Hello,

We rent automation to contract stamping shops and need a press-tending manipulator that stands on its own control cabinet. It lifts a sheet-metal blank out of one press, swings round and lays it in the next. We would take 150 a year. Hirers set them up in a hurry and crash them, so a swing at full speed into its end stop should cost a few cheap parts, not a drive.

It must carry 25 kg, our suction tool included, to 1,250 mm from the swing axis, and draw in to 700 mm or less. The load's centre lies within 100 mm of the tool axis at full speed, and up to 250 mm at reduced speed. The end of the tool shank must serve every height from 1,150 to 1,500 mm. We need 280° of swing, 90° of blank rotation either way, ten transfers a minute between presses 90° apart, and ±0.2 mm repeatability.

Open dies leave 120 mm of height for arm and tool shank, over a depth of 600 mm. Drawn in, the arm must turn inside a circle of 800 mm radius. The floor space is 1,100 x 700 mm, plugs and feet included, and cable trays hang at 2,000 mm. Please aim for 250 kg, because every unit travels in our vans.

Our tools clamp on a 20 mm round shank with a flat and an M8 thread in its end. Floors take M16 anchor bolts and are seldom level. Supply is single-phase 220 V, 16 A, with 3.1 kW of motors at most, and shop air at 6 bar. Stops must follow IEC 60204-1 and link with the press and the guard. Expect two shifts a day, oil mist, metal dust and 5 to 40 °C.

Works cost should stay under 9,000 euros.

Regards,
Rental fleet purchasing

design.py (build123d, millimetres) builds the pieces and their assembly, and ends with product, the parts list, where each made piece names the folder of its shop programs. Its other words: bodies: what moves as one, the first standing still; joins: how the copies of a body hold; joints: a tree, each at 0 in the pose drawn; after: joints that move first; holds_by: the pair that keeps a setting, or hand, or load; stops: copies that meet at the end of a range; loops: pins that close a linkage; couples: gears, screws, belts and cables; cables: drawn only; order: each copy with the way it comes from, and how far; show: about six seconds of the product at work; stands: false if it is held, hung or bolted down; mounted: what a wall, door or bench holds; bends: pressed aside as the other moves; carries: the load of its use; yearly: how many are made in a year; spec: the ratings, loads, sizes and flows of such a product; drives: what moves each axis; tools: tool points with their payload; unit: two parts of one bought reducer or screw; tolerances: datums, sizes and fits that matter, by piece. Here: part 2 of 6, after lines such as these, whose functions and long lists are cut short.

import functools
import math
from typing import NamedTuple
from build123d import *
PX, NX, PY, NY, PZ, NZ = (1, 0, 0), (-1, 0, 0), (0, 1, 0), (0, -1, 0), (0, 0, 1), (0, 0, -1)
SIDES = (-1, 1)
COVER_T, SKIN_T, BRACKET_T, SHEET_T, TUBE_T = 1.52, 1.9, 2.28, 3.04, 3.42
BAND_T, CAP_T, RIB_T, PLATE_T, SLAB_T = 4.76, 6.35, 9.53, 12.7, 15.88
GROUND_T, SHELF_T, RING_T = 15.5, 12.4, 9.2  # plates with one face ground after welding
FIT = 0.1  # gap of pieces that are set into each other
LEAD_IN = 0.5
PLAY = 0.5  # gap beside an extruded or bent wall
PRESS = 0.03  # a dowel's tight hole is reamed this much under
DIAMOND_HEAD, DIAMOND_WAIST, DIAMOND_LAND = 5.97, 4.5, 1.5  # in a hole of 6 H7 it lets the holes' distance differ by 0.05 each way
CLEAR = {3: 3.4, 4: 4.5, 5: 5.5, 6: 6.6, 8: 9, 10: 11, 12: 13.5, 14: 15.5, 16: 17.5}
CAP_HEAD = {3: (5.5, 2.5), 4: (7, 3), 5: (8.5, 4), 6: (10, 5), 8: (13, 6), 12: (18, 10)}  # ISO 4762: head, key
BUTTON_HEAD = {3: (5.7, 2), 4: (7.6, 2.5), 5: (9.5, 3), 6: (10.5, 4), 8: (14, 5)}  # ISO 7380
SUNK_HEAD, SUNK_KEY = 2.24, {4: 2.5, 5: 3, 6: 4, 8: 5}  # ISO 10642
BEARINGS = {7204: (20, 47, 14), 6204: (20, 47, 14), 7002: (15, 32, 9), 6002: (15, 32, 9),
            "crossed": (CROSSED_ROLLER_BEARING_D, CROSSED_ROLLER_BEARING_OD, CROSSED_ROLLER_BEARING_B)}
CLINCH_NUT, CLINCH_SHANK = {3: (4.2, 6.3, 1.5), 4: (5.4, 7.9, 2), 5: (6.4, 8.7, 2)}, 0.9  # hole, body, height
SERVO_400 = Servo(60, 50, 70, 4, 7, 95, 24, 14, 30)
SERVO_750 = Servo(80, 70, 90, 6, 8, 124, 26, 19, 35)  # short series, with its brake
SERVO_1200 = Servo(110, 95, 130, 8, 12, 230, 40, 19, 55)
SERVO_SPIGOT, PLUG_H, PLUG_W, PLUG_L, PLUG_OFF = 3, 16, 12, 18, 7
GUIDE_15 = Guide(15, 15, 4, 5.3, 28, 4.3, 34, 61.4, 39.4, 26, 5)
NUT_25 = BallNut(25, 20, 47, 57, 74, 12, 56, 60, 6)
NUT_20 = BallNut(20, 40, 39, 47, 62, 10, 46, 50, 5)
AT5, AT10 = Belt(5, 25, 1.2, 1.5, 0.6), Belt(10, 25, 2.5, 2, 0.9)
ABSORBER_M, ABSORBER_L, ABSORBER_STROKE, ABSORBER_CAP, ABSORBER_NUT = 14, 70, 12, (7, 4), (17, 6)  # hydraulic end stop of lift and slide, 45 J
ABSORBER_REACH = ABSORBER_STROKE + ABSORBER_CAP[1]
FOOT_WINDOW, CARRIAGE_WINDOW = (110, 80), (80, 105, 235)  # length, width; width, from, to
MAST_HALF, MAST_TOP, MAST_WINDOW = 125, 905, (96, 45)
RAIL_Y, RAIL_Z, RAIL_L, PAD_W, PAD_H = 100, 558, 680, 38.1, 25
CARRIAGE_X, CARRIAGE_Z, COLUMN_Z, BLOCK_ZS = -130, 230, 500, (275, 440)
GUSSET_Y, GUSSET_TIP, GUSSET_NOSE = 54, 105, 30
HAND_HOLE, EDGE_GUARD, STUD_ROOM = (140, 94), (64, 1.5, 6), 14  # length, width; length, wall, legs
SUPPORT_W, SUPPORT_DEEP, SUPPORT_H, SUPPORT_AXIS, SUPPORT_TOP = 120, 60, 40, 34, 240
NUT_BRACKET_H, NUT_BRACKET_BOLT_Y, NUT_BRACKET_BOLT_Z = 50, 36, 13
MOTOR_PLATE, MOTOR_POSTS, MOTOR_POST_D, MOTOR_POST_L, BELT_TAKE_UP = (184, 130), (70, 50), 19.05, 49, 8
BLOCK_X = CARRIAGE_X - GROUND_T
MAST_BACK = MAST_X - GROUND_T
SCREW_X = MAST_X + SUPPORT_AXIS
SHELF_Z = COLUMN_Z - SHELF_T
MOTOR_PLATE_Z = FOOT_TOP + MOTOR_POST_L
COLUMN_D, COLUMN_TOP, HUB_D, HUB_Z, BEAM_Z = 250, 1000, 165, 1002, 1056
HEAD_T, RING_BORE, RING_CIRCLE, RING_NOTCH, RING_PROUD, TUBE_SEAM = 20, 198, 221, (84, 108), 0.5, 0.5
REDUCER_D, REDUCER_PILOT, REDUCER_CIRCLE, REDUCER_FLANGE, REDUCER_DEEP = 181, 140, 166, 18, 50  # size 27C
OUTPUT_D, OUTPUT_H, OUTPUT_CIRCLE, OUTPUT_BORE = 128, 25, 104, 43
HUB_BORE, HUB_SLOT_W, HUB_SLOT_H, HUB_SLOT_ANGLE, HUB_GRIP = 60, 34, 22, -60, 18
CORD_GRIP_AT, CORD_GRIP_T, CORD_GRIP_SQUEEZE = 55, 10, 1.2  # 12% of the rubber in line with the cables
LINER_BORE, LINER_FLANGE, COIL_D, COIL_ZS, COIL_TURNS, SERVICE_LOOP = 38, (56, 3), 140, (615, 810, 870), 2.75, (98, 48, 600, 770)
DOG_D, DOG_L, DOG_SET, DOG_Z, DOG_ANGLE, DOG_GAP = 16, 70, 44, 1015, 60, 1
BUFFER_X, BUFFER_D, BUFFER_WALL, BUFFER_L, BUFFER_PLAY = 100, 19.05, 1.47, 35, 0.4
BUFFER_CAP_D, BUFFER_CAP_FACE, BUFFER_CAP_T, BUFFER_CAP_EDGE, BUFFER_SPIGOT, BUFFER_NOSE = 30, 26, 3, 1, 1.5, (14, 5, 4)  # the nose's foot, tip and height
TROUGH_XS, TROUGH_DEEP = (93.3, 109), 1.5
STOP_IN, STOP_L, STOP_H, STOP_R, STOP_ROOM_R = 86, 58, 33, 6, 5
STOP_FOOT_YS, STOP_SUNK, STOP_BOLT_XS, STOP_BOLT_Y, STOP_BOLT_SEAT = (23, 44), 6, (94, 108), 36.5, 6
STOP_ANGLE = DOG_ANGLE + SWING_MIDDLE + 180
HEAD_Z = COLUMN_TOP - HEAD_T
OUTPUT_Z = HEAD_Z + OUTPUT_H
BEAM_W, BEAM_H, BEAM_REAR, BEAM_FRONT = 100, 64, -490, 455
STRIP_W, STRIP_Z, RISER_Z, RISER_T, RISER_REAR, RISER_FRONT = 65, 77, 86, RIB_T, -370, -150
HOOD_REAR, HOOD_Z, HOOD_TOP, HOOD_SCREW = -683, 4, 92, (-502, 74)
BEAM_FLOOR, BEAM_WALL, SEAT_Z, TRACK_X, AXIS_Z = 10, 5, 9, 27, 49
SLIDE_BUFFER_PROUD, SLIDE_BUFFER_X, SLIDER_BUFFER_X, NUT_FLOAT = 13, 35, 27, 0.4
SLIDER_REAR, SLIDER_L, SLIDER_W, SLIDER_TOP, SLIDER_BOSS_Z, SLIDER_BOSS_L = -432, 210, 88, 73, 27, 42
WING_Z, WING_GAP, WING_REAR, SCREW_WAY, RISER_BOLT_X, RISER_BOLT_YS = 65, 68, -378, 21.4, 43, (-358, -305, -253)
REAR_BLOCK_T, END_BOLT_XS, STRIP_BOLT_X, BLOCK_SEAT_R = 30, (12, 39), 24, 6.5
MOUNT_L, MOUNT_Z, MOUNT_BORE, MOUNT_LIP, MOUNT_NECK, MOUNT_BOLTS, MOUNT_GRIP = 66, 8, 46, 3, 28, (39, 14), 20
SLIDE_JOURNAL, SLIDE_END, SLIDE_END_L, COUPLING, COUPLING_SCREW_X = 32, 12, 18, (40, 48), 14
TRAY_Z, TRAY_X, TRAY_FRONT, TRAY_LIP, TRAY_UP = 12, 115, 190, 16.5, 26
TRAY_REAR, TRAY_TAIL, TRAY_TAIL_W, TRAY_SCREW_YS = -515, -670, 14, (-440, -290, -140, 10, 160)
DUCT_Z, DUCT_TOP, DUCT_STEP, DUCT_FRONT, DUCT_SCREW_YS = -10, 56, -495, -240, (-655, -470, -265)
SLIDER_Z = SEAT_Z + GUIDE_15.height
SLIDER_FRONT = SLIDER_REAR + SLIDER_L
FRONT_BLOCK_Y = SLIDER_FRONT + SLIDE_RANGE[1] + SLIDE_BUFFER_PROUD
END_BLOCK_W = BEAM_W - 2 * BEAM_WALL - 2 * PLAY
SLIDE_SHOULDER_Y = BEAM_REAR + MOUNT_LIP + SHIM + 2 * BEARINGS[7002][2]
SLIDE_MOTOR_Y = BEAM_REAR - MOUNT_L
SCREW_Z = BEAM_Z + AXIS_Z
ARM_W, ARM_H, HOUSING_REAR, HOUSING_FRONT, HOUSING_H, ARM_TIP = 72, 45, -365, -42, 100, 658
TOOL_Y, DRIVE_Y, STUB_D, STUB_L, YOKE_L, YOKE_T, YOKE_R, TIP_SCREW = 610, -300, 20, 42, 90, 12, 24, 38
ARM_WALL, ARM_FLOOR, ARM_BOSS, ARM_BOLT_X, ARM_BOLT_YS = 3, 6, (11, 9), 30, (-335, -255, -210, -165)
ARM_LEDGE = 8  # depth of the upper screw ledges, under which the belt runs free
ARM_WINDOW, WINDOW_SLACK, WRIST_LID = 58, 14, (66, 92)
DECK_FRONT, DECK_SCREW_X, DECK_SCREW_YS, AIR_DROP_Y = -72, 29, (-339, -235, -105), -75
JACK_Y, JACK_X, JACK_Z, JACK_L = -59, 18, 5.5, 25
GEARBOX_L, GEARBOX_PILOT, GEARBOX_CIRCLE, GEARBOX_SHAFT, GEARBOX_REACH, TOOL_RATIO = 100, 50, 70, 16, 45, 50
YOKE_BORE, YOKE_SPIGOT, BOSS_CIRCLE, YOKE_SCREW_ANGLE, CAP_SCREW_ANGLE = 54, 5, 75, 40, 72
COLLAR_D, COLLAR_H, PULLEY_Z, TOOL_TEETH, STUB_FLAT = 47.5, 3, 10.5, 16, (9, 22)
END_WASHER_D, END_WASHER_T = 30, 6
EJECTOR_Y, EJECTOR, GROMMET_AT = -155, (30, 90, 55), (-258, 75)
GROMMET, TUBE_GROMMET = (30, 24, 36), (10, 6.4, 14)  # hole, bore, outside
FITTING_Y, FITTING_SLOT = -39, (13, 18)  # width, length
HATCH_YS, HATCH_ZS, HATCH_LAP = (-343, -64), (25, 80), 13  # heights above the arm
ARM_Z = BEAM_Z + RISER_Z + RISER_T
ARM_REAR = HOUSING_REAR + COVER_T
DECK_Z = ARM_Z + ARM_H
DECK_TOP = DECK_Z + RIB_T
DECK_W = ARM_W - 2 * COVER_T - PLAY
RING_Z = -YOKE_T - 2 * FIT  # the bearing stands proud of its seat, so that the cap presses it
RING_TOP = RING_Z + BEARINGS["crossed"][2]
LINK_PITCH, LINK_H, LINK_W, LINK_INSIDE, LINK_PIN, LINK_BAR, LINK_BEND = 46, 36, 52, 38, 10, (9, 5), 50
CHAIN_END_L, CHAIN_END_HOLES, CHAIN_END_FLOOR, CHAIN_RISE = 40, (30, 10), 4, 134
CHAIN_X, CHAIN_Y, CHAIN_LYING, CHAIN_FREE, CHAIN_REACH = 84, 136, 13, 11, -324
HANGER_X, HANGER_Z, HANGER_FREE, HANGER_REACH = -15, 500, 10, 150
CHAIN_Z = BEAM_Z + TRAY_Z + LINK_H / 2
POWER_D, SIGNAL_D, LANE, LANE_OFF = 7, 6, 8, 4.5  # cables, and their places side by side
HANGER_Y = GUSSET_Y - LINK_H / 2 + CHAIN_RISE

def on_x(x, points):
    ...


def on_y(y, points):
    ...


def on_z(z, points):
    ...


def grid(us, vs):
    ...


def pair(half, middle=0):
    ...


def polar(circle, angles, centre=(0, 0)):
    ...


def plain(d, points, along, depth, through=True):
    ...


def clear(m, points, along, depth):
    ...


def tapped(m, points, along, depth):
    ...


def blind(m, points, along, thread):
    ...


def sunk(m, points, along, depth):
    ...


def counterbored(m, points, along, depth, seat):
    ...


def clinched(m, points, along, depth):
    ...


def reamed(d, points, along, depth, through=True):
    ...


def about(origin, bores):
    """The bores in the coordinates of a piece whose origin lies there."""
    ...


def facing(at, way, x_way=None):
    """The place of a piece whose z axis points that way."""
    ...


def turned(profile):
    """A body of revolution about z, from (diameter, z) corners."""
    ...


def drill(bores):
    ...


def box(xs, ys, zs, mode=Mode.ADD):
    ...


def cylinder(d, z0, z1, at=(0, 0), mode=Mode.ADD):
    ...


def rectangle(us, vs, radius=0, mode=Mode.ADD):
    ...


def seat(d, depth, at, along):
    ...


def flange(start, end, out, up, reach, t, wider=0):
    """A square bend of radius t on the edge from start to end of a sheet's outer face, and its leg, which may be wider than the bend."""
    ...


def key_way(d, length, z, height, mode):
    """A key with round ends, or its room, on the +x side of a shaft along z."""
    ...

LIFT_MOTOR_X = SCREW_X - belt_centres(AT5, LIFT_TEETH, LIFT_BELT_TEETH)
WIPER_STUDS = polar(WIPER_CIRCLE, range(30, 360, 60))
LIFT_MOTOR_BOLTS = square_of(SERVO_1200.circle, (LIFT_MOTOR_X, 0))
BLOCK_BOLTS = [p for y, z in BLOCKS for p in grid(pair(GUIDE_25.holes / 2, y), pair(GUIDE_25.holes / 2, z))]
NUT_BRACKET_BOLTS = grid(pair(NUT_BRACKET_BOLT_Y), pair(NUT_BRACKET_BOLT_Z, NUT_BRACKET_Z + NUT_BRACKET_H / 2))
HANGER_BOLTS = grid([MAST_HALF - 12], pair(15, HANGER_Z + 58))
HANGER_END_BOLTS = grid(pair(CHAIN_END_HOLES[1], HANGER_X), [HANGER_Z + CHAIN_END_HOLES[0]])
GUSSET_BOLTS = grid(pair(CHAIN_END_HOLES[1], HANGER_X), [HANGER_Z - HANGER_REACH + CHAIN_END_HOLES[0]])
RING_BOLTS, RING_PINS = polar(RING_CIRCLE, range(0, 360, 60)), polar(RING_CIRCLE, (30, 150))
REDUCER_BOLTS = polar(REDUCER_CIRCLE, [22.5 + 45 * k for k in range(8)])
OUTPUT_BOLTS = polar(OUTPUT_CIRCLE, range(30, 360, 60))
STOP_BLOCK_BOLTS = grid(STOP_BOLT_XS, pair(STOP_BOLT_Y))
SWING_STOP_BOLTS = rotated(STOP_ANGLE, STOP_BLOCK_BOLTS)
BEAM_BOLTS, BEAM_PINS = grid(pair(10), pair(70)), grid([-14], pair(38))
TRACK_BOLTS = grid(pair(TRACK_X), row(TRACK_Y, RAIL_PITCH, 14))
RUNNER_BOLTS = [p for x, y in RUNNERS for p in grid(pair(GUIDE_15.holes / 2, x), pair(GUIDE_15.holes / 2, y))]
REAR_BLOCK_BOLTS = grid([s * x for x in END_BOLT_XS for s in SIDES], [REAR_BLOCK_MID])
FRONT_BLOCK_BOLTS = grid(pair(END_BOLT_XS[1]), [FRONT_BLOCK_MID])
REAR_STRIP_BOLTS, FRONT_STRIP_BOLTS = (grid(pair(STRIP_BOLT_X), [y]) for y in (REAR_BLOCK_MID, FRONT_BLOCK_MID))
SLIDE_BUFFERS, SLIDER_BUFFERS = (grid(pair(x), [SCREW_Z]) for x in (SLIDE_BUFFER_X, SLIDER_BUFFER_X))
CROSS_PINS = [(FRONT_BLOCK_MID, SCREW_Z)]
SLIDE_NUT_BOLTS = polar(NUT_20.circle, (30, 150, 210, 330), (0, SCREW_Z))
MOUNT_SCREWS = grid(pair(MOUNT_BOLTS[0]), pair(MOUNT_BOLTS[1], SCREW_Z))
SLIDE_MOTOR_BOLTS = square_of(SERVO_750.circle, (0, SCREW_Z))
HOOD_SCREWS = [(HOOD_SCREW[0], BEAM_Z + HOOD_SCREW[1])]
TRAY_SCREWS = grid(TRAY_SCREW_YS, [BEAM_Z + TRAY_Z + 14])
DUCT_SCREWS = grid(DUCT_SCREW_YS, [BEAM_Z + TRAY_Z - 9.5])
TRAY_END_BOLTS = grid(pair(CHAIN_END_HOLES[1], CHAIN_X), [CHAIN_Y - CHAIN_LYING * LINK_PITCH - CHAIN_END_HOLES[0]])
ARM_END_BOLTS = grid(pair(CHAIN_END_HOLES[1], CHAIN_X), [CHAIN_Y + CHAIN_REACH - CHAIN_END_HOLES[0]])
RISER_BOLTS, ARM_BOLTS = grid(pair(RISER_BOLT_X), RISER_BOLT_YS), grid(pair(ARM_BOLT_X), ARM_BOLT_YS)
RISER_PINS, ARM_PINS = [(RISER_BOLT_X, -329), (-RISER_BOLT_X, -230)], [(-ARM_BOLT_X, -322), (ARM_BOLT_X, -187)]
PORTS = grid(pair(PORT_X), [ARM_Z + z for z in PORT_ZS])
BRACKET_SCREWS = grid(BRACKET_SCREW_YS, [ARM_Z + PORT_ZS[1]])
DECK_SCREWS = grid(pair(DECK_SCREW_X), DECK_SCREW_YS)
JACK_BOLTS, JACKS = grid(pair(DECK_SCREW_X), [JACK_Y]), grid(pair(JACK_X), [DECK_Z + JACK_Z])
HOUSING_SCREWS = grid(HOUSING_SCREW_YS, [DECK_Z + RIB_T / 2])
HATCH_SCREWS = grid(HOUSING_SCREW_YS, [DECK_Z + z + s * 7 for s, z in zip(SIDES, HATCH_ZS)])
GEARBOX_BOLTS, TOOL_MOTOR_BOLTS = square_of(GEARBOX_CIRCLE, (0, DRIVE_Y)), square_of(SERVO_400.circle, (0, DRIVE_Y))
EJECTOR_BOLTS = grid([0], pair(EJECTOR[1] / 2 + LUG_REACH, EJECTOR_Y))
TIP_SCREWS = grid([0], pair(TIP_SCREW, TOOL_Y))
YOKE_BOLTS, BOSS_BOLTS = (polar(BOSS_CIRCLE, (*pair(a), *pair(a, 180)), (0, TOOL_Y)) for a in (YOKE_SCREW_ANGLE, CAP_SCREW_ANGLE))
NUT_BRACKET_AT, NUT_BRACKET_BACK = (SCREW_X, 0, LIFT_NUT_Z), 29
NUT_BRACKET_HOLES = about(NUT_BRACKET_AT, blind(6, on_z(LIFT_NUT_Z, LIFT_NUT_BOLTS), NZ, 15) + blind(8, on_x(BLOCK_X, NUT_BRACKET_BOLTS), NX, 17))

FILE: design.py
def make_nut_bracket():
    with BuildPart() as block:
        box((-NUT_BRACKET_BACK, BLOCK_X - SCREW_X), pair(SUPPORT_W / 2), (-NUT_BRACKET_H, 0))
        seat(NUT_25.body + NUT_FLOAT, NUT_BRACKET_H, (0, 0, 0), NZ)  # the nut finds its place on the screw before it is tightened
        drill(NUT_BRACKET_HOLES)
    return block.part


MOTOR_PLATE_AT = (LIFT_MOTOR_X, 0, MOTOR_PLATE_Z + PLATE_T)
MOTOR_PLATE_HOLES = about(MOTOR_PLATE_AT, tapped(8, on_z(MOTOR_PLATE_AT[2], LIFT_MOTOR_BOLTS), NZ, PLATE_T))


def make_motor_plate():
    with BuildPart() as plate:
        with BuildSketch():
            RectangleRounded(*MOTOR_PLATE, 8)
            with GridLocations(2 * MOTOR_POSTS[0], 2 * MOTOR_POSTS[1], 2, 2):  # two jack screws in the mast tighten the belt along these slots
                SlotCenterToCenter(BELT_TAKE_UP, CLEAR[8], mode=Mode.SUBTRACT)
        extrude(amount=-PLATE_T)
        seat(SERVO_1200.pilot, PLATE_T, (0, 0, 0), NZ)
        drill(MOTOR_PLATE_HOLES)
    return plate.part


def make_motor_post():
    with BuildPart() as post:
        cylinder(MOTOR_POST_D, 0, MOTOR_POST_L)
        cylinder(CLEAR[8], 0, MOTOR_POST_L, mode=Mode.SUBTRACT)
    return post.part


CARRIAGE_AT = (CARRIAGE_X, 0, CARRIAGE_Z)
CARRIAGE_HOLES = about(CARRIAGE_AT, clear(6, on_x(CARRIAGE_X, BLOCK_BOLTS), NX, GROUND_T) + clear(8, on_x(CARRIAGE_X, NUT_BRACKET_BOLTS), NX, GROUND_T))


def make_carriage_plate():
    with BuildPart() as plate:
        with BuildSketch(Plane.YZ) as outline:
            rectangle(pair(MAST_HALF + 3), (0, SHELF_Z - CARRIAGE_Z))
            fillet(outline.vertices().group_by(Axis.X)[0], 8)
            rectangle(pair(CARRIAGE_WINDOW[0] / 2), CARRIAGE_WINDOW[1:], 15, Mode.SUBTRACT)  # the lift screw is greased through here
        extrude(amount=-GROUND_T)
        drill(CARRIAGE_HOLES)
    return plate.part


SHELF_AT = (0, 0, SHELF_Z)
SHELF_HOLES = clear(8, on_z(SHELF_T, RING_BOLTS), NZ, SHELF_T) + reamed(8, on_z(SHELF_T, RING_PINS), NZ, SHELF_T)


def make_shelf():
    with BuildPart() as shelf:
        with BuildSketch():
            Circle(COLUMN_D / 2)
            rectangle((BLOCK_X + 3, 0), pair(COLUMN_D / 2))
            RectangleRounded(*HAND_HOLE, 15, mode=Mode.SUBTRACT)  # way of the cables, and of a hand to the swing motor's plugs
            with Locations(*WIPER_STUDS[2:4]):  # the wiper's nuts dip in here when the lift overruns
                Circle(STUD_ROOM / 2, mode=Mode.SUBTRACT)
        extrude(amount=SHELF_T)
        drill(SHELF_HOLES)
    return shelf.part


GUSSET_AT = (CARRIAGE_X, GUSSET_Y, SHELF_Z)
GUSSET_HOLES = about(GUSSET_AT, tapped(4, on_y(GUSSET_Y, GUSSET_BOLTS), PY, RIB_T))


def make_gusset():
    reach, drop = GUSSET_TIP - CARRIAGE_X, SHELF_Z - CARRIAGE_Z - 10
    with BuildPart() as gusset:
        with BuildSketch(Plane.XZ):
            Polygon((0, 0), (0, -drop), (12, -drop), (reach, -GUSSET_NOSE), (reach, 0), align=None)
        extrude(amount=-RIB_T)
        drill(GUSSET_HOLES)
    return gusset.part


HANGER_AT, HANGER_H = (MAST_BACK, HANGER_Y + LINK_H / 2, HANGER_Z + 20), 85
HANGER_HOLES = about(HANGER_AT, clear(6, on_x(MAST_BACK, HANGER_BOLTS), NX, BAND_T) + tapped(4, on_y(HANGER_AT[1], HANGER_END_BOLTS), PY, BAND_T))


def make_chain_hanger():
    with BuildPart() as hanger:
        box((BAND_T, HANGER_X + LINK_W / 2 - MAST_BACK), (0, BAND_T), (0, HANGER_H))
        add(flange((BAND_T, BAND_T, 0), (BAND_T, BAND_T, HANGER_H), NX, NY, HANGER_AT[1] + BAND_T - RAIL_Y, BAND_T))
        drill(HANGER_HOLES)
    return hanger.part


# ================================================================ column and swing
TUBE_H = HEAD_Z - COLUMN_Z - 2 * RING_PROUD


def make_column_tube():
    with BuildPart() as tube:
        with BuildSketch():
            Circle(COLUMN_D / 2)
            Circle(COLUMN_D / 2 - TUBE_T, mode=Mode.SUBTRACT)
            Polygon((0, 0), (-COLUMN_D, TUBE_SEAM), (-COLUMN_D, -TUBE_SEAM), align=None, mode=Mode.SUBTRACT)  # welded seam
        extrude(amount=TUBE_H)
    return tube.part


RING_HOLES = tapped(8, on_z(RING_T, RING_BOLTS), NZ, RING_T) + reamed(8 - PRESS, on_z(RING_T, RING_PINS), NZ, RING_T)


def make_column_ring():
    with BuildPart() as ring:
        with BuildSketch():
            Circle(COLUMN_D / 2 - TUBE_T - FIT)
            Circle(RING_BORE / 2, mode=Mode.SUBTRACT)
            rectangle(pair(RING_NOTCH[0] / 2), (-RING_NOTCH[1], 0), 10, Mode.SUBTRACT)  # the swing motor passes here
        extrude(amount=RING_T)
        drill(RING_HOLES)
    return ring.part


HEAD_SEAT = 9
HEAD_HOLES = counterbored(8, on_z(HEAD_T, RING_BOLTS + REDUCER_BOLTS), NZ, HEAD_T, HEAD_SEAT) + reamed(8, on_z(HEAD_T, RING_PINS), NZ, HEAD_T)
HEAD_STOP_HOLES = tapped(6, on_z(HEAD_T, SWING_STOP_BOLTS), NZ, HEAD_T)
STOP_SEAT_X, STOP_SEAT_YS = STOP_IN - FIT, (STOP_FOOT_YS[0] - PLAY, STOP_FOOT_YS[1] + FIT)


def make_column_head():
    under_stop = Plane.XY.offset(HEAD_T).rotated((0, 0, STOP_ANGLE))
    with BuildPart() as head:
        cylinder(COLUMN_D, 0, HEAD_T)
        chamfer(head.edges().filter_by(GeomType.CIRCLE).sort_by(Axis.Z)[-1], 1)
        seat(REDUCER_PILOT, HEAD_T, (0, 0, 0), PZ)
        with BuildSketch(under_stop):  # seats of the stop block's feet, whose end walls take the blow
            for s in SIDES:
                rectangle((STOP_SEAT_X, COLUMN_D), [s * y for y in STOP_SEAT_YS], STOP_ROOM_R)
        extrude(amount=-STOP_SUNK, mode=Mode.SUBTRACT)
        with BuildSketch(under_stop):  # trough of the buffer, whose inner edge keeps the caps off the hub
            rectangle(TROUGH_XS, pair(STOP_BOLT_Y))
        extrude(amount=-TROUGH_DEEP, mode=Mode.SUBTRACT)
        drill(HEAD_HOLES + HEAD_STOP_HOLES)
    return head.part


# The swing's stop: its origin lies on the swing axis in the column head's top, and x points through the buffer's middle.
STOP_PLACE, BUFFER_Z = Pos(0, 0, COLUMN_TOP) * Rot(0, 0, STOP_ANGLE), BUFFER_CAP_D / 2 - TROUGH_DEEP
STOP_ROOM_BACK, STOP_ROOM_TOP = (u + (BUFFER_CAP_D + BUFFER_PLAY) / 2 for u in (BUFFER_X, BUFFER_Z))
STOP_ROOM_YS, DOG_WAY_ZS = pair((BUFFER_L + BUFFER_PLAY) / 2 + BUFFER_CAP_T), pair(DOG_D / 2 + DOG_GAP, DOG_Z - COLUMN_TOP)
STOP_BLOCK_HOLES = counterbored(6, on_z(DOG_WAY_ZS[0], STOP_BLOCK_BOLTS), NZ, DOG_WAY_ZS[0] + STOP_SUNK, STOP_BOLT_SEAT)


def make_swing_stop_block():
    """Shuts the buffer in over the column head. From either side the dog runs in between two cheeks, and drives the near cap toward the far ones."""
    outer = STOP_FOOT_YS[1]
    with BuildPart() as block:
        with BuildSketch(Plane.XY.offset(PLAY)):
            rectangle((STOP_IN, COLUMN_D), pair(outer), STOP_R)
            Circle(COLUMN_D / 2, mode=Mode.INTERSECT)
        extrude(amount=STOP_H - PLAY)
        with BuildSketch(Plane.XY.offset(PLAY)):  # feet
            for s in SIDES:
                rectangle((STOP_IN, COLUMN_D), [s * y for y in STOP_FOOT_YS], STOP_R)
            Circle(COLUMN_D / 2, mode=Mode.INTERSECT)
        extrude(amount=-STOP_SUNK - PLAY)
        for s in SIDES:
            box((0, COLUMN_D), (s * STOP_L / 2, s * outer), (DOG_WAY_ZS[0], STOP_H), Mode.SUBTRACT)
        with BuildSketch():  # the buffer's room, open toward the hub
            rectangle((0, STOP_ROOM_BACK), STOP_ROOM_YS, STOP_ROOM_R)
        extrude(amount=STOP_ROOM_TOP, mode=Mode.SUBTRACT)
        box((0, STOP_ROOM_BACK), pair(outer), DOG_WAY_ZS, Mode.SUBTRACT)  # way of the dog
        drill(STOP_BLOCK_HOLES)
    return block.part


BUFFER_BORE = BUFFER_D - 2 * BUFFER_WALL


def make_swing_buffer():
    """A crush tube. It bears the drive's peak unharmed; in a crash it folds by up to 24.5 mm at 15 to 18 kN, and is then renewed with its caps."""
    with BuildPart() as buffer:
        cylinder(BUFFER_D, 0, BUFFER_L)
        cylinder(BUFFER_BORE, 0, BUFFER_L, mode=Mode.SUBTRACT)
    return buffer.part


BUFFER_SPIGOT_D = round(BUFFER_BORE - BUFFER_PLAY, 1)


def make_swing_buffer_cap():
    """The origin is the middle of the face that bears on the tube."""
    (foot, tip, height), d, t, edge = BUFFER_NOSE, BUFFER_CAP_D, BUFFER_CAP_T, BUFFER_CAP_EDGE
    with BuildPart() as cap:
        add(turned([(0, -BUFFER_SPIGOT), (BUFFER_SPIGOT_D - 2 * LEAD_IN, -BUFFER_SPIGOT), (BUFFER_SPIGOT_D, LEAD_IN - BUFFER_SPIGOT), (BUFFER_SPIGOT_D, 0),
                    (d, 0), (d, t - edge), (BUFFER_CAP_FACE, t), (foot, t), (tip, t + height), (0, t + height)]))
    return cap.part


HUB_AT, HUB_H = (0, 0, HUB_Z), BEAM_Z - HUB_Z
HUB_HOLES = (counterbored(8, on_z(HUB_H, OUTPUT_BOLTS), NZ, BEAM_Z - OUTPUT_Z, BEAM_Z - OUTPUT_Z - HUB_GRIP)
             + blind(8, on_z(HUB_H, BEAM_BOLTS), NZ, 18) + reamed(6 - PRESS, on_z(HUB_H, BEAM_PINS), NZ, 12, False))
DOG_WAY = tuple(Vector(PX).rotate(Axis.Z, DOG_ANGLE))
DOG_HOLES = reamed(DOG_D - PRESS, on_z(DOG_Z - HUB_Z, polar(HUB_D, [DOG_ANGLE])), tuple(-u for u in DOG_WAY), DOG_SET + LEAD_IN, False)


def make_swing_hub():
    with BuildPart() as hub:
        cylinder(HUB_D, 0, HUB_H)
        chamfer(hub.edges().filter_by(GeomType.CIRCLE).sort_by(Axis.Z)[0], 1)
        cylinder(HUB_BORE, 0, HUB_H, mode=Mode.SUBTRACT)
        seat(OUTPUT_D, OUTPUT_Z - HUB_Z, (0, 0, 0), PZ)
        with BuildSketch(Plane.XY.offset(HUB_H)):  # way of the cables
            Rectangle(HUB_D, HUB_SLOT_W, rotation=HUB_SLOT_ANGLE, align=(Align.MIN, Align.CENTER))
        extrude(amount=-HUB_SLOT_H, mode=Mode.SUBTRACT)
        drill(HUB_HOLES + DOG_HOLES)
    return hub.part


def make_bore_liner():
    """Keeps the twisting cables off the reducer's steel bore; both mouths are rounded. The origin lies on the output face."""
    (flange_d, flange_t), outside, length = LINER_FLANGE, OUTPUT_BORE - 4 * FIT, OUTPUT_H + REDUCER_DEEP
    with BuildPart() as liner:
        cylinder(outside, -length, 0)
        cylinder(flange_d, 0, flange_t)
        cylinder(LINER_BORE, -length, flange_t, mode=Mode.SUBTRACT)
        for end, radius in ((0, 1.2), (-1, 5)):
            fillet(liner.edges().filter_by(GeomType.CIRCLE).group_by(Axis.Z)[end].sort_by(SortBy.RADIUS)[0], radius)
    return liner.part


def make_cord_grip():
    """The beam squeezes it round the six cables in the hub's way, so that they twist in the column and nowhere else. They are laid in from the side."""
    with BuildPart() as grip:
        with BuildSketch():
            rectangle(pair(HUB_SLOT_W / 2), (-HUB_SLOT_H / 2, HUB_SLOT_H / 2 + CORD_GRIP_SQUEEZE))
            for y, d in ((LANE_OFF, POWER_D), (-LANE_OFF, SIGNAL_D)):
                with Locations((HUB_SLOT_W / 2, y)):
                    SlotCenterToCenter(HUB_SLOT_W + 2 * LANE, d, mode=Mode.SUBTRACT)
        extrude(amount=CORD_GRIP_T)
    return grip.part


# ================================================================ beam and slide
BEAM_AT, BEAM_START, SEAT_W = (0, 0, BEAM_Z), BEAM_REAR + LEAD_IN, GUIDE_15.rail_w + FIT
BLOCK_SEAT_W = END_BLOCK_W + PLAY
BLOCK_SEAT_YS = (BEAM_REAR + REAR_BLOCK_T + BLOCK_SEAT_R, FRONT_BLOCK_Y - BLOCK_SEAT_R)

BEAM_HOLES = about(BEAM_AT, tapped(4, on_z(BEAM_Z + SEAT_Z, TRACK_BOLTS), NZ, SEAT_Z) + sunk(8, on_z(BEAM_Z + BEAM_FLOOR, BEAM_BOLTS), NZ, BEAM_FLOOR)
                   + reamed(6, on_z(BEAM_Z + BEAM_FLOOR, BEAM_PINS), NZ, BEAM_FLOOR) + sunk(6, on_z(BEAM_Z, REAR_BLOCK_BOLTS + FRONT_BLOCK_BOLTS), PZ, SEAT_Z)
                   + tapped(4, on_x(BEAM_W / 2, TRAY_SCREWS), NX, BEAM_WALL) + [b for s in SIDES for b in reamed(8, on_x(s * BEAM_W / 2, CROSS_PINS), (-s, 0, 0), BEAM_WALL)])


def beam_section():
    with BuildSketch() as section:
        rectangle(pair(BEAM_W / 2), (0, BEAM_H))
        rectangle(pair(BEAM_W / 2 - BEAM_WALL), (BEAM_FLOOR, BEAM_H), mode=Mode.SUBTRACT)
        chamfer(section.vertices().group_by(Axis.Y)[0] + section.vertices().group_by(Axis.Y)[-1], 1)
    return section.sketch


def make_beam():
    with BuildPart() as beam:
        with BuildSketch(Plane.XZ.offset(-BEAM_FRONT)):
            add(beam_section())
        extrude(amount=BEAM_FRONT - BEAM_START)
        for x in pair(TRACK_X):  # rail seats
            box(pair(SEAT_W / 2, x), (BEAM_START, BEAM_FRONT), (SEAT_Z, BEAM_FLOOR), Mode.SUBTRACT)
        with BuildSketch(Plane.XY.offset(SEAT_Z)):  # the end blocks' seats are cut level with those of the rails
            for s, y in zip(SIDES, BLOCK_SEAT_YS):
                rectangle(pair(BLOCK_SEAT_W / 2), (y, y + s * BEAM_W), BLOCK_SEAT_R)
        extrude(amount=BEAM_FLOOR - SEAT_Z, mode=Mode.SUBTRACT)
        drill(BEAM_HOLES)
    return beam.part


def end_block(length):
    """The body of a block that stands between the beam's walls; the origin lies on the screw's axis."""
    with BuildPart() as block:
        box(pair(END_BLOCK_W / 2), (0, length), (SEAT_Z - AXIS_Z, STRIP_Z - AXIS_Z))
    return block.part


REAR_BLOCK_AT = (0, BEAM_REAR, SCREW_Z)
REAR_BLOCK_FACE = BEAM_REAR + REAR_BLOCK_T
REAR_BLOCK_HOLES = about(REAR_BLOCK_AT, blind(5, on_y(BEAM_REAR, MOUNT_SCREWS), PY, 12) + tapped(ABSORBER_M, on_y(REAR_BLOCK_FACE, SLIDE_BUFFERS), NY, REAR_BLOCK_T)
                         + blind(6, on_z(BEAM_Z + SEAT_Z, REAR_BLOCK_BOLTS), PZ, 13) + blind(4, on_z(BEAM_Z + STRIP_Z, REAR_STRIP_BOLTS), NZ, 9)
                         + plain(10, on_y(REAR_BLOCK_FACE, SLIDE_NUT_BOLTS), NY, 5, False))  # the nut's screw heads dip in here as the absorbers close


def make_rear_block():
    with BuildPart() as block:
        add(end_block(REAR_BLOCK_T))
        seat(BEARINGS[7002][1], SLIDE_SHOULDER_Y - BEAM_REAR, (0, 0, 0), PY)
        drill(REAR_BLOCK_HOLES + plain(MOUNT_NECK, [(0, 0, 0)], PY, REAR_BLOCK_T))
    return block.part


FRONT_BLOCK_AT, FRONT_BLOCK_T, FRONT_SEAT = (0, FRONT_BLOCK_Y, SCREW_Z), BEAM_FRONT - FRONT_BLOCK_Y, 15
FRONT_BLOCK_HOLES = about(FRONT_BLOCK_AT, blind(6, on_z(BEAM_Z + SEAT_Z, FRONT_BLOCK_BOLTS), PZ, 13) + blind(4, on_z(BEAM_Z + STRIP_Z, FRONT_STRIP_BOLTS), NZ, 9))
# Two cross pins in line with the absorbers pass their blow to the beam's walls
CROSS_PIN_HOLES = about(FRONT_BLOCK_AT, [b for s in SIDES for b in reamed(8 - PRESS, on_x(s * END_BLOCK_W / 2, CROSS_PINS), (-s, 0, 0), 15, False)])


def make_front_block():
    with BuildPart() as block:
        add(end_block(FRONT_BLOCK_T))
        seat(BEARINGS[6002][1], FRONT_SEAT, (0, 0, 0), PY)
        drill(FRONT_BLOCK_HOLES + CROSS_PIN_HOLES)
    return block.part


MOUNT_W, MOUNT_R = BEAM_W - 2 * COVER_T - PLAY, 4
MOUNT_ZS = (MOUNT_Z - AXIS_Z, HOOD_TOP - COVER_T - PLAY / 2 - AXIS_Z)
COUPLING_Y = SLIDE_SHOULDER_Y - SLIDE_JOURNAL - 1
MOUNT_HOLES = about(REAR_BLOCK_AT, counterbored(5, on_y(SLIDE_MOTOR_Y, MOUNT_SCREWS), PY, MOUNT_L, MOUNT_L - MOUNT_GRIP) + blind(6, on_y(SLIDE_MOTOR_Y, SLIDE_MOTOR_BOLTS), PY, 14)
                    + [b for s in SIDES for b in blind(4, on_x(s * MOUNT_W / 2, HOOD_SCREWS), (-s, 0, 0), 9)]
                    + plain(10, on_z(SCREW_Z + MOUNT_ZS[1], grid([COUPLING_SCREW_X], (COUPLING_Y - 8, COUPLING_Y - COUPLING[1] + 8))), NZ, MOUNT_ZS[1] - 12)  # in line with the coupling's clamp screws
                    + plain(CLEAR[ABSORBER_M], on_y(BEAM_REAR, SLIDE_BUFFERS), NY, ABSORBER_L - REAR_BLOCK_T + 4, False))  # room of the absorbers' tails


def make_motor_mount():
    with BuildPart() as mount:
        with BuildSketch(Plane.XZ):
            rectangle(pair(MOUNT_W / 2), MOUNT_ZS, MOUNT_R)
        extrude(amount=MOUNT_L)
        with BuildSketch(Plane.XZ):  # this spigot clamps the outer rings of the fixed bearings through a shim
            Circle(BEARINGS[7002][1] / 2 - 0.02)
        extrude(amount=-MOUNT_LIP)
        seat(SERVO_750.pilot, SERVO_SPIGOT + 1, (0, -MOUNT_L, 0), PY)
        drill(plain(MOUNT_BORE, [(0, -MOUNT_L, 0)], PY, MOUNT_L - 6) + plain(MOUNT_NECK, [(0, MOUNT_LIP, 0)], NY, MOUNT_L) + MOUNT_HOLES)
    return mount.part


SLIDER_AT, RUNNER_SEAT, SCREW_WAY_TOP = (0, SLIDER_REAR, BEAM_Z), 67.5, AXIS_Z + 12
NUT_BORE_L = SLIDER_BOSS_L - 3
SLIDER_HOLES = about(SLIDER_AT, [b for x, y in RUNNER_BOLTS for top in [RISER_Z if abs(x) > WING_GAP / 2 else SLIDER_TOP]
                                 for b in counterbored(4, [(x, y, BEAM_Z + top)], NZ, top - SLIDER_Z, top - RUNNER_SEAT)]
                     + blind(6, on_z(BEAM_Z + RISER_Z, RISER_BOLTS), NZ, 14) + blind(5, on_y(SLIDER_REAR, SLIDE_NUT_BOLTS), PY, 12))
ABSORBER_SUNK = ABSORBER_REACH - SLIDE_BUFFER_PROUD
# The slide's absorbers are set to their height with thread locker. The front ones ride in the slider; the rear ones are struck by two pins.
SLIDER_STOP_HOLES = about(SLIDER_AT, plain(ABSORBER_M + PLAY, on_y(SLIDER_FRONT, SLIDER_BUFFERS), NY, 48, False) + blind(ABSORBER_M, on_y(SLIDER_FRONT, SLIDER_BUFFERS), NY, ABSORBER_SUNK + ABSORBER_L + 2))
TAIL_WINDOW_W, TAIL_WINDOW_L, TAIL_WINDOW_BACK, TAIL_WINDOW_TOP = 24, 40, 4, AXIS_Z + ABSORBER_M / 2
TAIL_WINDOWS = grid(pair(SLIDER_BUFFER_X), [SLIDER_L - ABSORBER_SUNK - ABSORBER_L - TAIL_WINDOW_BACK - TAIL_WINDOW_L / 2])
SLIDER_PIN_HOLES = about(SLIDER_AT, reamed(6 - PRESS, on_z(BEAM_Z + RISER_Z, RISER_PINS), NZ, 11, False) + reamed(6 - PRESS, on_y(SLIDER_REAR, SLIDE_BUFFERS), PY, 10, False))


def make_slider():
    with BuildPart() as slider:
        box(pair(SLIDER_W / 2), (0, SLIDER_L), (SLIDER_Z, SLIDER_TOP))
        box(pair(SLIDER_W / 2), (0, SLIDER_BOSS_L), (SLIDER_BOSS_Z, SLIDER_Z))
        box(pair(BEAM_W / 2), (0, SLIDER_L), (WING_Z, SLIDER_TOP))
        for s in SIDES:  # the wings reach up past the cover strip
            box((s * WING_GAP / 2, s * BEAM_W / 2), (WING_REAR - SLIDER_REAR, SLIDER_L), (SLIDER_TOP, RISER_Z))
        with BuildSketch(Plane.XY.offset(SLIDER_BOSS_Z)):  # way of the ball screw
            rectangle(pair(SCREW_WAY / 2), (NUT_BORE_L - 12, SLIDER_L + SCREW_WAY), 8.5)
        extrude(amount=SCREW_WAY_TOP - SLIDER_BOSS_Z, mode=Mode.SUBTRACT)
        with BuildSketch(Plane.XY.offset(SLIDER_Z)):  # here a hexagon key reaches the tail of each absorber
            with Locations(*TAIL_WINDOWS):
                SlotOverall(TAIL_WINDOW_L, TAIL_WINDOW_W, rotation=90)
        extrude(amount=TAIL_WINDOW_TOP - SLIDER_Z, mode=Mode.SUBTRACT)
        seat(NUT_20.body + NUT_FLOAT, NUT_BORE_L, (0, 0, AXIS_Z), PY)  # the nut finds its place on the screw before it is tightened
        drill(SLIDER_HOLES + SLIDER_STOP_HOLES + SLIDER_PIN_HOLES)
    return slider.part


STRIP_AT, STRIP_R = (0, 0, BEAM_Z + STRIP_Z), 2
STRIP_HOLES = sunk(4, on_z(BAND_T, REAR_STRIP_BOLTS + FRONT_STRIP_BOLTS), NZ, BAND_T)


def make_cover_strip():
    with BuildPart() as strip:
        with BuildSketch():
            rectangle(pair(STRIP_W / 2), (BEAM_START, BEAM_FRONT), STRIP_R)
        extrude(amount=BAND_T)
        drill(STRIP_HOLES)
    return strip.part


HOOD_AT = (0, HOOD_REAR, BEAM_Z + HOOD_TOP)


def make_motor_hood():
    """The origin is the middle of the upper rear edge."""
    bend, length, height = 2 * COVER_T, BEAM_REAR - HOOD_REAR, HOOD_TOP - HOOD_Z
    x = BEAM_W / 2 - bend
    with BuildPart() as hood:
        box(pair(x), (bend, length), (-COVER_T, 0))
        add(flange((-x, bend, 0), (x, bend, 0), NY, NZ, height, COVER_T, bend))
        for s in SIDES:
            add(flange((s * x, bend, 0), (s * x, length, 0), (s, 0, 0), NZ, height, COVER_T))
            box((s * (x + COVER_T), s * (x + bend)), (COVER_T + 2 * FIT, bend), (-height, -bend))
            drill(about(HOOD_AT, clear(4, on_x(s * BEAM_W / 2, HOOD_SCREWS), (-s, 0, 0), COVER_T)))
    return hood.part


TRAY_AT = (BEAM_W / 2, 0, BEAM_Z + TRAY_Z)
TRAY_NUT_HOLES = about(TRAY_AT, clinched(4, on_x(TRAY_X, DUCT_SCREWS), NX, SKIN_T) + clinched(4, on_z(TRAY_AT[2], TRAY_END_BOLTS), NZ, SKIN_T))


def make_chain_tray():
    bend, width = 2 * SKIN_T, TRAY_X - BEAM_W / 2
    with BuildPart() as tray:
        box((bend, width - bend), (TRAY_REAR, TRAY_FRONT), (-SKIN_T, 0))
        box((width - TRAY_TAIL_W, width - bend), (TRAY_TAIL, TRAY_REAR), (-SKIN_T, 0))
        add(flange((bend, TRAY_REAR, -SKIN_T), (bend, TRAY_FRONT, -SKIN_T), NX, PZ, TRAY_UP, SKIN_T))
        add(flange((width - bend, TRAY_TAIL, 0), (width - bend, TRAY_FRONT, 0), PX, NZ, TRAY_LIP, SKIN_T))
        drill(TRAY_NUT_HOLES + about(TRAY_AT, clear(4, on_x(BEAM_W / 2, TRAY_SCREWS), PX, SKIN_T)))
    return tray.part


DUCT_AT = (TRAY_X + COVER_T, HOOD_REAR, BEAM_Z + DUCT_Z)


def make_cable_duct():
    """The box beside the motor hood and the trough under the tray; the origin is the lower outer rear corner."""
    bend, reach, top, step, front = 2 * COVER_T, DUCT_AT[0] - BEAM_W / 2 - SKIN_T - 2 * FIT, DUCT_TOP - DUCT_Z, DUCT_STEP - HOOD_REAR, DUCT_FRONT - HOOD_REAR
    with BuildPart() as duct:
        box((-COVER_T, 0), (bend, step), (bend, top - bend))
        box((-COVER_T, 0), (step, front), (bend, TRAY_Z - DUCT_Z))
        add(flange((0, bend, bend), (0, front, bend), NZ, NX, reach, COVER_T))
        add(flange((0, bend, top - bend), (0, step, top - bend), PZ, NX, reach, COVER_T))
        add(flange((0, bend, bend), (0, bend, top - bend), NY, NX, reach, COVER_T, bend))
        drill(about(DUCT_AT, clear(4, on_x(DUCT_AT[0], DUCT_SCREWS), NX, COVER_T)))
    return duct.part


# ================================================================ sliding arm and tool
RISER_AT, RISER_SEAT = (0, RISER_REAR, BEAM_Z + RISER_Z), 6
RISER_HOLES = about(RISER_AT, counterbored(6, on_z(ARM_Z, RISER_BOLTS), NZ, RISER_T, RISER_SEAT) + sunk(5, on_z(RISER_AT[2], ARM_BOLTS), PZ, RISER_T)
                    + reamed(6, on_z(ARM_Z, RISER_PINS), NZ, RISER_T) + reamed(6 - PRESS, on_z(ARM_Z, ARM_PINS), NZ, RISER_T))


def make_riser():
    with BuildPart() as riser:
        with BuildSketch():
            rectangle(pair(BEAM_W / 2), (0, RISER_FRONT - RISER_REAR), 3)
        extrude(amount=RISER_T)
        drill(RISER_HOLES)
    return riser.part


ARM_AT, WINDOW_YS = (0, 0, ARM_Z), (DRIVE_Y - BELT_TAKE_UP / 4, DRIVE_Y + WINDOW_SLACK)
FITTING_SLOT_END = TOOL_Y + FITTING_Y - FITTING_SLOT[1]
ARM_HOLES = about(ARM_AT, tapped(5, on_z(ARM_Z, ARM_BOLTS + YOKE_BOLTS), PZ, ARM_BOSS[1]) + reamed(6, on_z(ARM_Z, ARM_PINS), PZ, ARM_BOSS[1])
                  + tapped(4, on_z(DECK_Z, DECK_SCREWS), NZ, ARM_LEDGE) + tapped(5, on_z(DECK_Z, JACK_BOLTS), NZ, ARM_LEDGE)
                  + tapped(6, on_z(DECK_Z, TIP_SCREWS), NZ, ARM_FLOOR) + plain(TUBE_GROMMET[0], [(0, AIR_DROP_Y, DECK_Z)], NZ, ARM_FLOOR)
                  + blind(4, on_x(ARM_W / 2, BRACKET_SCREWS), NX, 7.7) + blind(4, on_y(ARM_REAR, PORTS), PY, 12) + blind(4, on_y(ARM_TIP, PORTS), NY, 12))


def arm_section():
    with BuildSketch() as section:
        rectangle(pair(ARM_W / 2), (0, ARM_H))
        chamfer(section.vertices(), 1)
        rectangle(pair(ARM_W / 2 - ARM_WALL), (ARM_BOSS[1], ARM_H - ARM_LEDGE), mode=Mode.SUBTRACT)
        rectangle(pair(ARM_W / 2 - ARM_BOSS[0]), (ARM_FLOOR, ARM_H - ARM_FLOOR), mode=Mode.SUBTRACT)
    return section.sketch


def make_arm():
    with BuildPart() as arm:
        with BuildSketch(Plane.XZ.offset(-ARM_TIP)):
            add(arm_section())
        extrude(amount=ARM_TIP - ARM_REAR)
        with BuildSketch(Plane.XY.offset(ARM_H)):  # the drive pulley goes into the slack belt at this window's front end
            with Locations((0, sum(WINDOW_YS) / 2)):
                SlotCenterToCenter(WINDOW_YS[1] - WINDOW_YS[0], ARM_WINDOW, rotation=90)
        extrude(amount=ARM_FLOOR - ARM_H, mode=Mode.SUBTRACT)
        cylinder(ARM_WINDOW, 0, ARM_H, (0, TOOL_Y), Mode.SUBTRACT)  # the wrist's pilot below, and the window under its lid above
        with BuildSketch():  # way of the vacuum fitting
            SlotCenterPoint((0, (FITTING_SLOT_END + TOOL_Y) / 2), (0, FITTING_SLOT_END), FITTING_SLOT[0])
        extrude(amount=ARM_FLOOR, mode=Mode.SUBTRACT)
        drill(ARM_HOLES)
    return arm.part


TIP_AT = (0, ARM_TIP, ARM_Z)


def make_tip_plate():
    with BuildPart() as plate:
        with BuildSketch(Plane.XZ):
            rectangle(pair(ARM_W / 2), (0, ARM_H), 2)
        extrude(amount=-COVER_T)
        drill(about(TIP_AT, clear(4, on_y(ARM_TIP, PORTS), PY, COVER_T)))
    return plate.part


def make_wrist_lid():
    """Closes the window through which the belt is seen onto its pulley and its tension is felt."""
    with BuildPart() as lid:
        with BuildSketch():
            RectangleRounded(*WRIST_LID, 4)
        extrude(amount=COVER_T)
        drill(about((0, TOOL_Y, 0), clear(6, on_z(0, TIP_SCREWS), PZ, COVER_T)))
    return lid.part


TOOL_AT, YOKE_PILOT, YOKE_SEAT = (0, TOOL_Y, ARM_Z), ARM_WINDOW - FIT, YOKE_T + RING_TOP
YOKE_HOLES = about(TOOL_AT, clear(5, on_z(ARM_Z - YOKE_T, YOKE_BOLTS), PZ, YOKE_T) + tapped(4, on_z(ARM_Z - YOKE_T, BOSS_BOLTS), PZ, YOKE_T)
                   + tapped(5, [(0, TOOL_Y + FITTING_Y, ARM_Z - YOKE_T)], PZ, YOKE_T))  # the tool's vacuum port, M5


def make_spindle_yoke():
    """The boss under the arm's tip. With bearing, spindle and pulley it is built on the bench, and goes into the arm as one."""
    with BuildPart() as yoke:
        with BuildSketch():
            RectangleRounded(ARM_W, YOKE_L, YOKE_R)
        extrude(amount=-YOKE_T)
        cylinder(YOKE_PILOT, 0, YOKE_SPIGOT)
        chamfer(yoke.edges().group_by(Axis.Z)[-1], LEAD_IN)
        cylinder(YOKE_BORE, -YOKE_T, YOKE_SPIGOT, mode=Mode.SUBTRACT)
        seat(BEARINGS["crossed"][1], YOKE_SEAT, (0, 0, -YOKE_T), PZ)
        drill(YOKE_HOLES)
    return yoke.part


BOSS_Z = RING_Z - SHEET_T
BOSS_HOLES = about((0, TOOL_Y, 0), clear(5, on_z(0, YOKE_BOLTS), PZ, SHEET_T) + clear(4, on_z(0, BOSS_BOLTS), PZ, SHEET_T))


def make_bearing_cap():
    with BuildPart() as cap:
        with BuildSketch():
            RectangleRounded(ARM_W, YOKE_L, YOKE_R)
            Circle(YOKE_BORE / 2, mode=Mode.SUBTRACT)
            SlotCenterPoint((0, -YOKE_L / 2), (0, FITTING_Y), 11, mode=Mode.SUBTRACT)  # room of the tool's fitting
        extrude(amount=SHEET_T)
        drill(BOSS_HOLES)
    return cap.part


PULLEY_FLANGE = 1
PULLEY_ZS = (PULLEY_Z - PULLEY_FLANGE, PULLEY_Z + AT10.width + 1 + PULLEY_FLANGE)
SPINDLE_KEY_L, SPINDLE_KEY_Z, SPINDLE_STEP, SPINDLE_TOP = 25, sum(PULLEY_ZS) / 2 - 0.5, RING_TOP - PLAY, PULLEY_ZS[1] - PLAY
SPINDLE_HOLES = blind(8, [(0, 0, -STUB_L)], PZ, 16) + blind(8, [(0, 0, SPINDLE_TOP)], NZ, 16)


def make_spindle():
    """The stub is 20 h6 with a flat and an M8 hole, for the clamp of a tool bar. The crossed roller bearing carries 25 kg at 250 mm from the axis, on any side."""
    journal, under = BEARINGS["crossed"][0], RING_Z - COLLAR_H
    with BuildPart() as spindle:
        add(turned([(0, -STUB_L), (STUB_D - 2, -STUB_L), (STUB_D, 1 - STUB_L), (STUB_D, under), (COLLAR_D, under), (COLLAR_D, RING_Z), (journal, RING_Z),
                    (journal, SPINDLE_STEP - LEAD_IN), (journal - 2 * LEAD_IN, SPINDLE_STEP), (STUB_D, SPINDLE_STEP), (STUB_D, SPINDLE_TOP - LEAD_IN), (STUB_D - 2 * LEAD_IN, SPINDLE_TOP), (0, SPINDLE_TOP)]))
        box((STUB_FLAT[0], STUB_D), pair(STUB_D), (-STUB_L, STUB_FLAT[1] - STUB_L), Mode.SUBTRACT)
        key_way(STUB_D, SPINDLE_KEY_L, SPINDLE_KEY_Z, STUB_D, Mode.SUBTRACT)
        drill(SPINDLE_HOLES)
    return spindle.part


SPACER_BORE, SPACER_L = STUB_D + 2 * FIT, PULLEY_ZS[0] - RING_TOP


def make_spindle_spacer():
    """The spindle's end screw clamps pulley, spacer and the bearing's inner ring against the collar."""
    with BuildPart() as spacer:
        add(turned([(SPACER_BORE, 0), (COLLAR_D, 0), (COLLAR_D, SPACER_L), (SPACER_BORE, SPACER_L)]))
    return spacer.part


END_WASHER_HOLES = sunk(8, [(0, 0, END_WASHER_T)], NZ, END_WASHER_T)


def make_spindle_washer():
    """The end plate that bridges the pulley's bore; its screw is countersunk to stay under the wrist lid."""
    with BuildPart() as washer:
        cylinder(END_WASHER_D, 0, END_WASHER_T)
        drill(END_WASHER_HOLES)
    return washer.part


DECK_AT, DECK_YS = (0, DRIVE_Y, DECK_Z), (ARM_REAR + 3 - DRIVE_Y, DECK_FRONT - DRIVE_Y)
DECK_HOLES = about(DECK_AT, sunk(5, on_z(DECK_Z, GEARBOX_BOLTS), PZ, RIB_T) + tapped(4, on_z(DECK_TOP, EJECTOR_BOLTS), NZ, RIB_T)
                   + [b for s in SIDES for b in blind(4, on_x(s * DECK_W / 2, HOUSING_SCREWS), (-s, 0, 0), 8)])


def make_deck():
    with BuildPart() as deck:
        with BuildSketch():
            rectangle(pair(DECK_W / 2), DECK_YS, 4)
            SlotCenterPoint((0, DECK_YS[1]), (0, AIR_DROP_Y - DRIVE_Y), TUBE_GROMMET[2] + 5, mode=Mode.SUBTRACT)  # way of the vacuum tube
            with Locations(*[(x, y - DRIVE_Y) for x, y in DECK_SCREWS]):  # the belt is tightened along these slots
                SlotCenterToCenter(BELT_TAKE_UP / 2, CLEAR[4], rotation=90, mode=Mode.SUBTRACT)
        extrude(amount=RIB_T)
        seat(GEARBOX_PILOT, RIB_T, (0, 0, RIB_T), NZ)
        drill(DECK_HOLES)
    return deck.part


JACK_AT = (0, JACK_Y, DECK_Z)
JACK_HOLES = about(JACK_AT, clear(5, on_z(DECK_Z + PLATE_T, JACK_BOLTS), NZ, PLATE_T) + tapped(5, on_y(JACK_Y + PLATE_T / 2, JACKS), NY, PLATE_T))


def make_jack_block():
    """Its two screws push the deck back, and set the tool belt to 950 N in each run."""
    with BuildPart() as block:
        box(pair(DECK_W / 2 - PLAY), pair(PLATE_T / 2), (0, PLATE_T))
        drill(JACK_HOLES)
    return block.part


HOUSING_AT = (0, HOUSING_REAR, DECK_Z + HOUSING_H)


def housing_slots(x):
    """The deck's screws follow the belt's take-up in these."""
    with BuildSketch(Plane.YZ.offset(x)) as slots:
        with Locations(*[(y - HOUSING_REAR, z - HOUSING_AT[2]) for y, z in HOUSING_SCREWS]):
            SlotCenterToCenter(BELT_TAKE_UP / 2, CLEAR[4])
    return slots.sketch


def make_housing():
    """Top, ends and the chain's side; the origin is the middle of the upper rear edge. The rear flap also closes the arm."""
    bend, length = 2 * COVER_T, HOUSING_FRONT - HOUSING_REAR
    x, motor = ARM_W / 2 - bend, DRIVE_Y - HOUSING_REAR
    with BuildPart() as housing:
        box((-ARM_W / 2, x), (bend, length - bend), (-COVER_T, 0))
        add(flange((-x, bend, 0), (x, bend, 0), NY, NZ, HOUSING_H + ARM_H, COVER_T, bend))
        add(flange((-x, length - bend, 0), (x, length - bend, 0), PY, NZ, HOUSING_H, COVER_T, bend))
        add(flange((x, bend, 0), (x, length - bend, 0), PX, NZ, HOUSING_H, COVER_T, COVER_T - 2 * FIT))
        extrude(housing_slots(ARM_W / 2), amount=-COVER_T, mode=Mode.SUBTRACT)
        with BuildSketch():  # the gearbox and the motor's cables pass here
            rectangle(pair(SERVO_400.frame / 2 + 0.5), pair(SERVO_400.frame / 2 + BELT_TAKE_UP / 4 + 1, motor), 4)
            rectangle(pair(PLUG_OFF + PLUG_W / 2 + 2), (motor, motor + SERVO_400.frame / 2 + PLUG_H + BELT_TAKE_UP / 4 + 2), 4)
        extrude(amount=-COVER_T, mode=Mode.SUBTRACT)
        drill(about(HOUSING_AT, clear(4, on_y(HOUSING_REAR, PORTS), PY, COVER_T) + plain(GROMMET[0], [(ARM_W / 2, GROMMET_AT[0], ARM_Z + GROMMET_AT[1])], NX, COVER_T)))
    return housing.part


HATCH_NUT_HOLES = about(HOUSING_AT, clinched(4, on_x(-ARM_W / 2, HATCH_SCREWS), PX, COVER_T))


def hatch_outline(lap, mode):
    (y0, y1), (z0, z1) = HATCH_YS, HATCH_ZS
    rectangle((y0 - lap - HOUSING_REAR, y1 + lap - HOUSING_REAR), (z0 - lap - HOUSING_H, z1 + lap - HOUSING_H), 5, mode)


def make_hatch():
    """Opens on the ejector's tubes and plug, and on the screws that tighten the belt."""
    with BuildPart() as hatch:
        with BuildSketch(Plane.YZ.offset(-ARM_W / 2)):
            hatch_outline(HATCH_LAP, Mode.ADD)
        extrude(amount=-COVER_T)
        drill(about(HOUSING_AT, clear(4, on_x(-ARM_W / 2, HATCH_SCREWS), NX, COVER_T)))
    return hatch.part


def make_housing_side():  # welded in, as the brake can't close so deep a box
    with BuildPart() as side:
        with BuildSketch(Plane.YZ.offset(-ARM_W / 2)) as outline:
            rectangle((COVER_T + FIT, HOUSING_FRONT - HOUSING_REAR - COVER_T - FIT), (-HOUSING_H, -COVER_T))
            fillet(outline.vertices().group_by(Axis.Y)[-1], COVER_T)
            hatch_outline(0, Mode.SUBTRACT)
        extrude(amount=COVER_T)
        extrude(housing_slots(-ARM_W / 2), amount=COVER_T, mode=Mode.SUBTRACT)
        drill(HATCH_NUT_HOLES)
    return side.part


BRACKET_AT = (ARM_W / 2, CHAIN_Y + CHAIN_REACH, CHAIN_Z + CHAIN_RISE - LINK_H / 2)
BRACKET_HOLES = about(BRACKET_AT, clear(4, on_x(ARM_W / 2, BRACKET_SCREWS), PX, TUBE_T) + clear(4, on_z(BRACKET_AT[2], ARM_END_BOLTS), NZ, TUBE_T))


def make_chain_bracket():
    bend = 2 * TUBE_T
    with BuildPart() as bracket:
        box((0, TUBE_T), (-CHAIN_END_L - 2, 16), (-22, -bend))
        add(flange((0, -CHAIN_END_L - 2, -bend), (0, -12, -bend), PZ, PX, CHAIN_X + LINK_W / 2 - ARM_W / 2, TUBE_T))
        drill(BRACKET_HOLES)
    return bracket.part


# ================================================================ bought: fasteners and bearings
def hexagon(flats, z0, z1, mode=Mode.ADD):
    with BuildSketch(Plane.XY.offset(z0)) as outline:
        RegularPolygon(flats / 2, 6, major_radius=False)
    extrude(outline.sketch, amount=z1 - z0, mode=mode)


def shank(m, length):
    return [(0, -length), (0.8 * m, -length), (m, 0.1 * m - length)]


def screw_size(standard):
    kind, size = standard.split(" M")
    return kind, *map(int, size.split("x"))


@functools.cache
def make_screw(standard):
    kind, m, length = screw_size(standard)
    with BuildPart() as screw:
        if kind == "ISO4762":
            head, key = CAP_HEAD[m]
            add(turned([*shank(m, length), (m, 0), (head, 0), (head, 0.9 * m), (0.9 * head, m), (0, m)]))
            hexagon(key, 0.45 * m, m, Mode.SUBTRACT)
        elif kind == "ISO7380":
            head, key = BUTTON_HEAD[m]
            add(turned([*shank(m, length), (m, 0), (head, 0), (head, 0.08 * m), (0.85 * head, 0.3 * m), (0.65 * head, 0.46 * m), (0.46 * head, 0.55 * m), (0, 0.55 * m)]))
            hexagon(key, 0.2 * m, m, Mode.SUBTRACT)
        elif kind == "ISO10642":
            add(turned([*shank(m, length), (m, (1 - SUNK_HEAD) * m / 2), (SUNK_HEAD * m, 0), (0, 0)]))
            hexagon(SUNK_KEY[m], -0.44 * m, 0, Mode.SUBTRACT)
        else:
            add(turned([*shank(m, length), (m, 0), (0, 0)]))
            if kind == "ISO4026":
                hexagon(m / 2, -0.4 * m, 0, Mode.SUBTRACT)
    return screw.part


def make_nut(m, flats, height):
    with BuildPart() as nut:
        hexagon(flats, 0, height)
        add(turned([(m, 0), (flats, 0), (1.2 * flats, 0.06 * flats), (1.2 * flats, height - 0.06 * flats), (flats, height), (m, height)]), mode=Mode.INTERSECT)
    return nut.part


def make_ring(bore, outside, height):
    return turned([(bore, 0), (outside, 0), (outside, height), (bore, height)])


def make_pin(d, length):
    return turned([(0, 0), (0.8 * d, 0), (d, 0.1 * d), (d, length - 0.1 * d), (0.8 * d, length), (0, length)])


def make_diamond_pin(d, shank_l, head_l):
    """The round shank is pressed in up to z = 0. The head bears on two lands, at +y and -y, and is free along x."""
    tip = math.sqrt(DIAMOND_HEAD**2 - DIAMOND_LAND**2) / 2 / (1 - DIAMOND_LAND / DIAMOND_WAIST)
    with BuildPart() as pin:
        add(turned([(0, -shank_l), (0.8 * d, -shank_l), (d, 0.1 * d - shank_l), (d, 0), (DIAMOND_HEAD, 0), (DIAMOND_HEAD, head_l - 0.1 * d), (0.8 * d, head_l), (0, head_l)]))
        with BuildSketch():
            Circle(d)
            Polygon((DIAMOND_WAIST / 2, 0), (0, tip), (-DIAMOND_WAIST / 2, 0), (0, -tip), align=None, mode=Mode.SUBTRACT)
        extrude(amount=head_l, mode=Mode.SUBTRACT)
    return pin.part

def diamond_at(pins, z):
    """The place of the second pin of a pair, turned so that it is free toward the first."""
    (x0, y0), (x1, y1) = pins
    return facing((x1, y1, z), PZ, (x0 - x1, y0 - y1, 0))


def make_stud(m, length):
    return turned([(0, 0), (m, 0), (m, length - 0.1 * m), (0.8 * m, length), (0, length)])


@functools.cache
def make_clinch_nut(m):
    hole, body, height = CLINCH_NUT[m]
    return turned([(m, -CLINCH_SHANK), (hole, -CLINCH_SHANK), (hole, 0), (body, 0), (body, height), (m, height)])
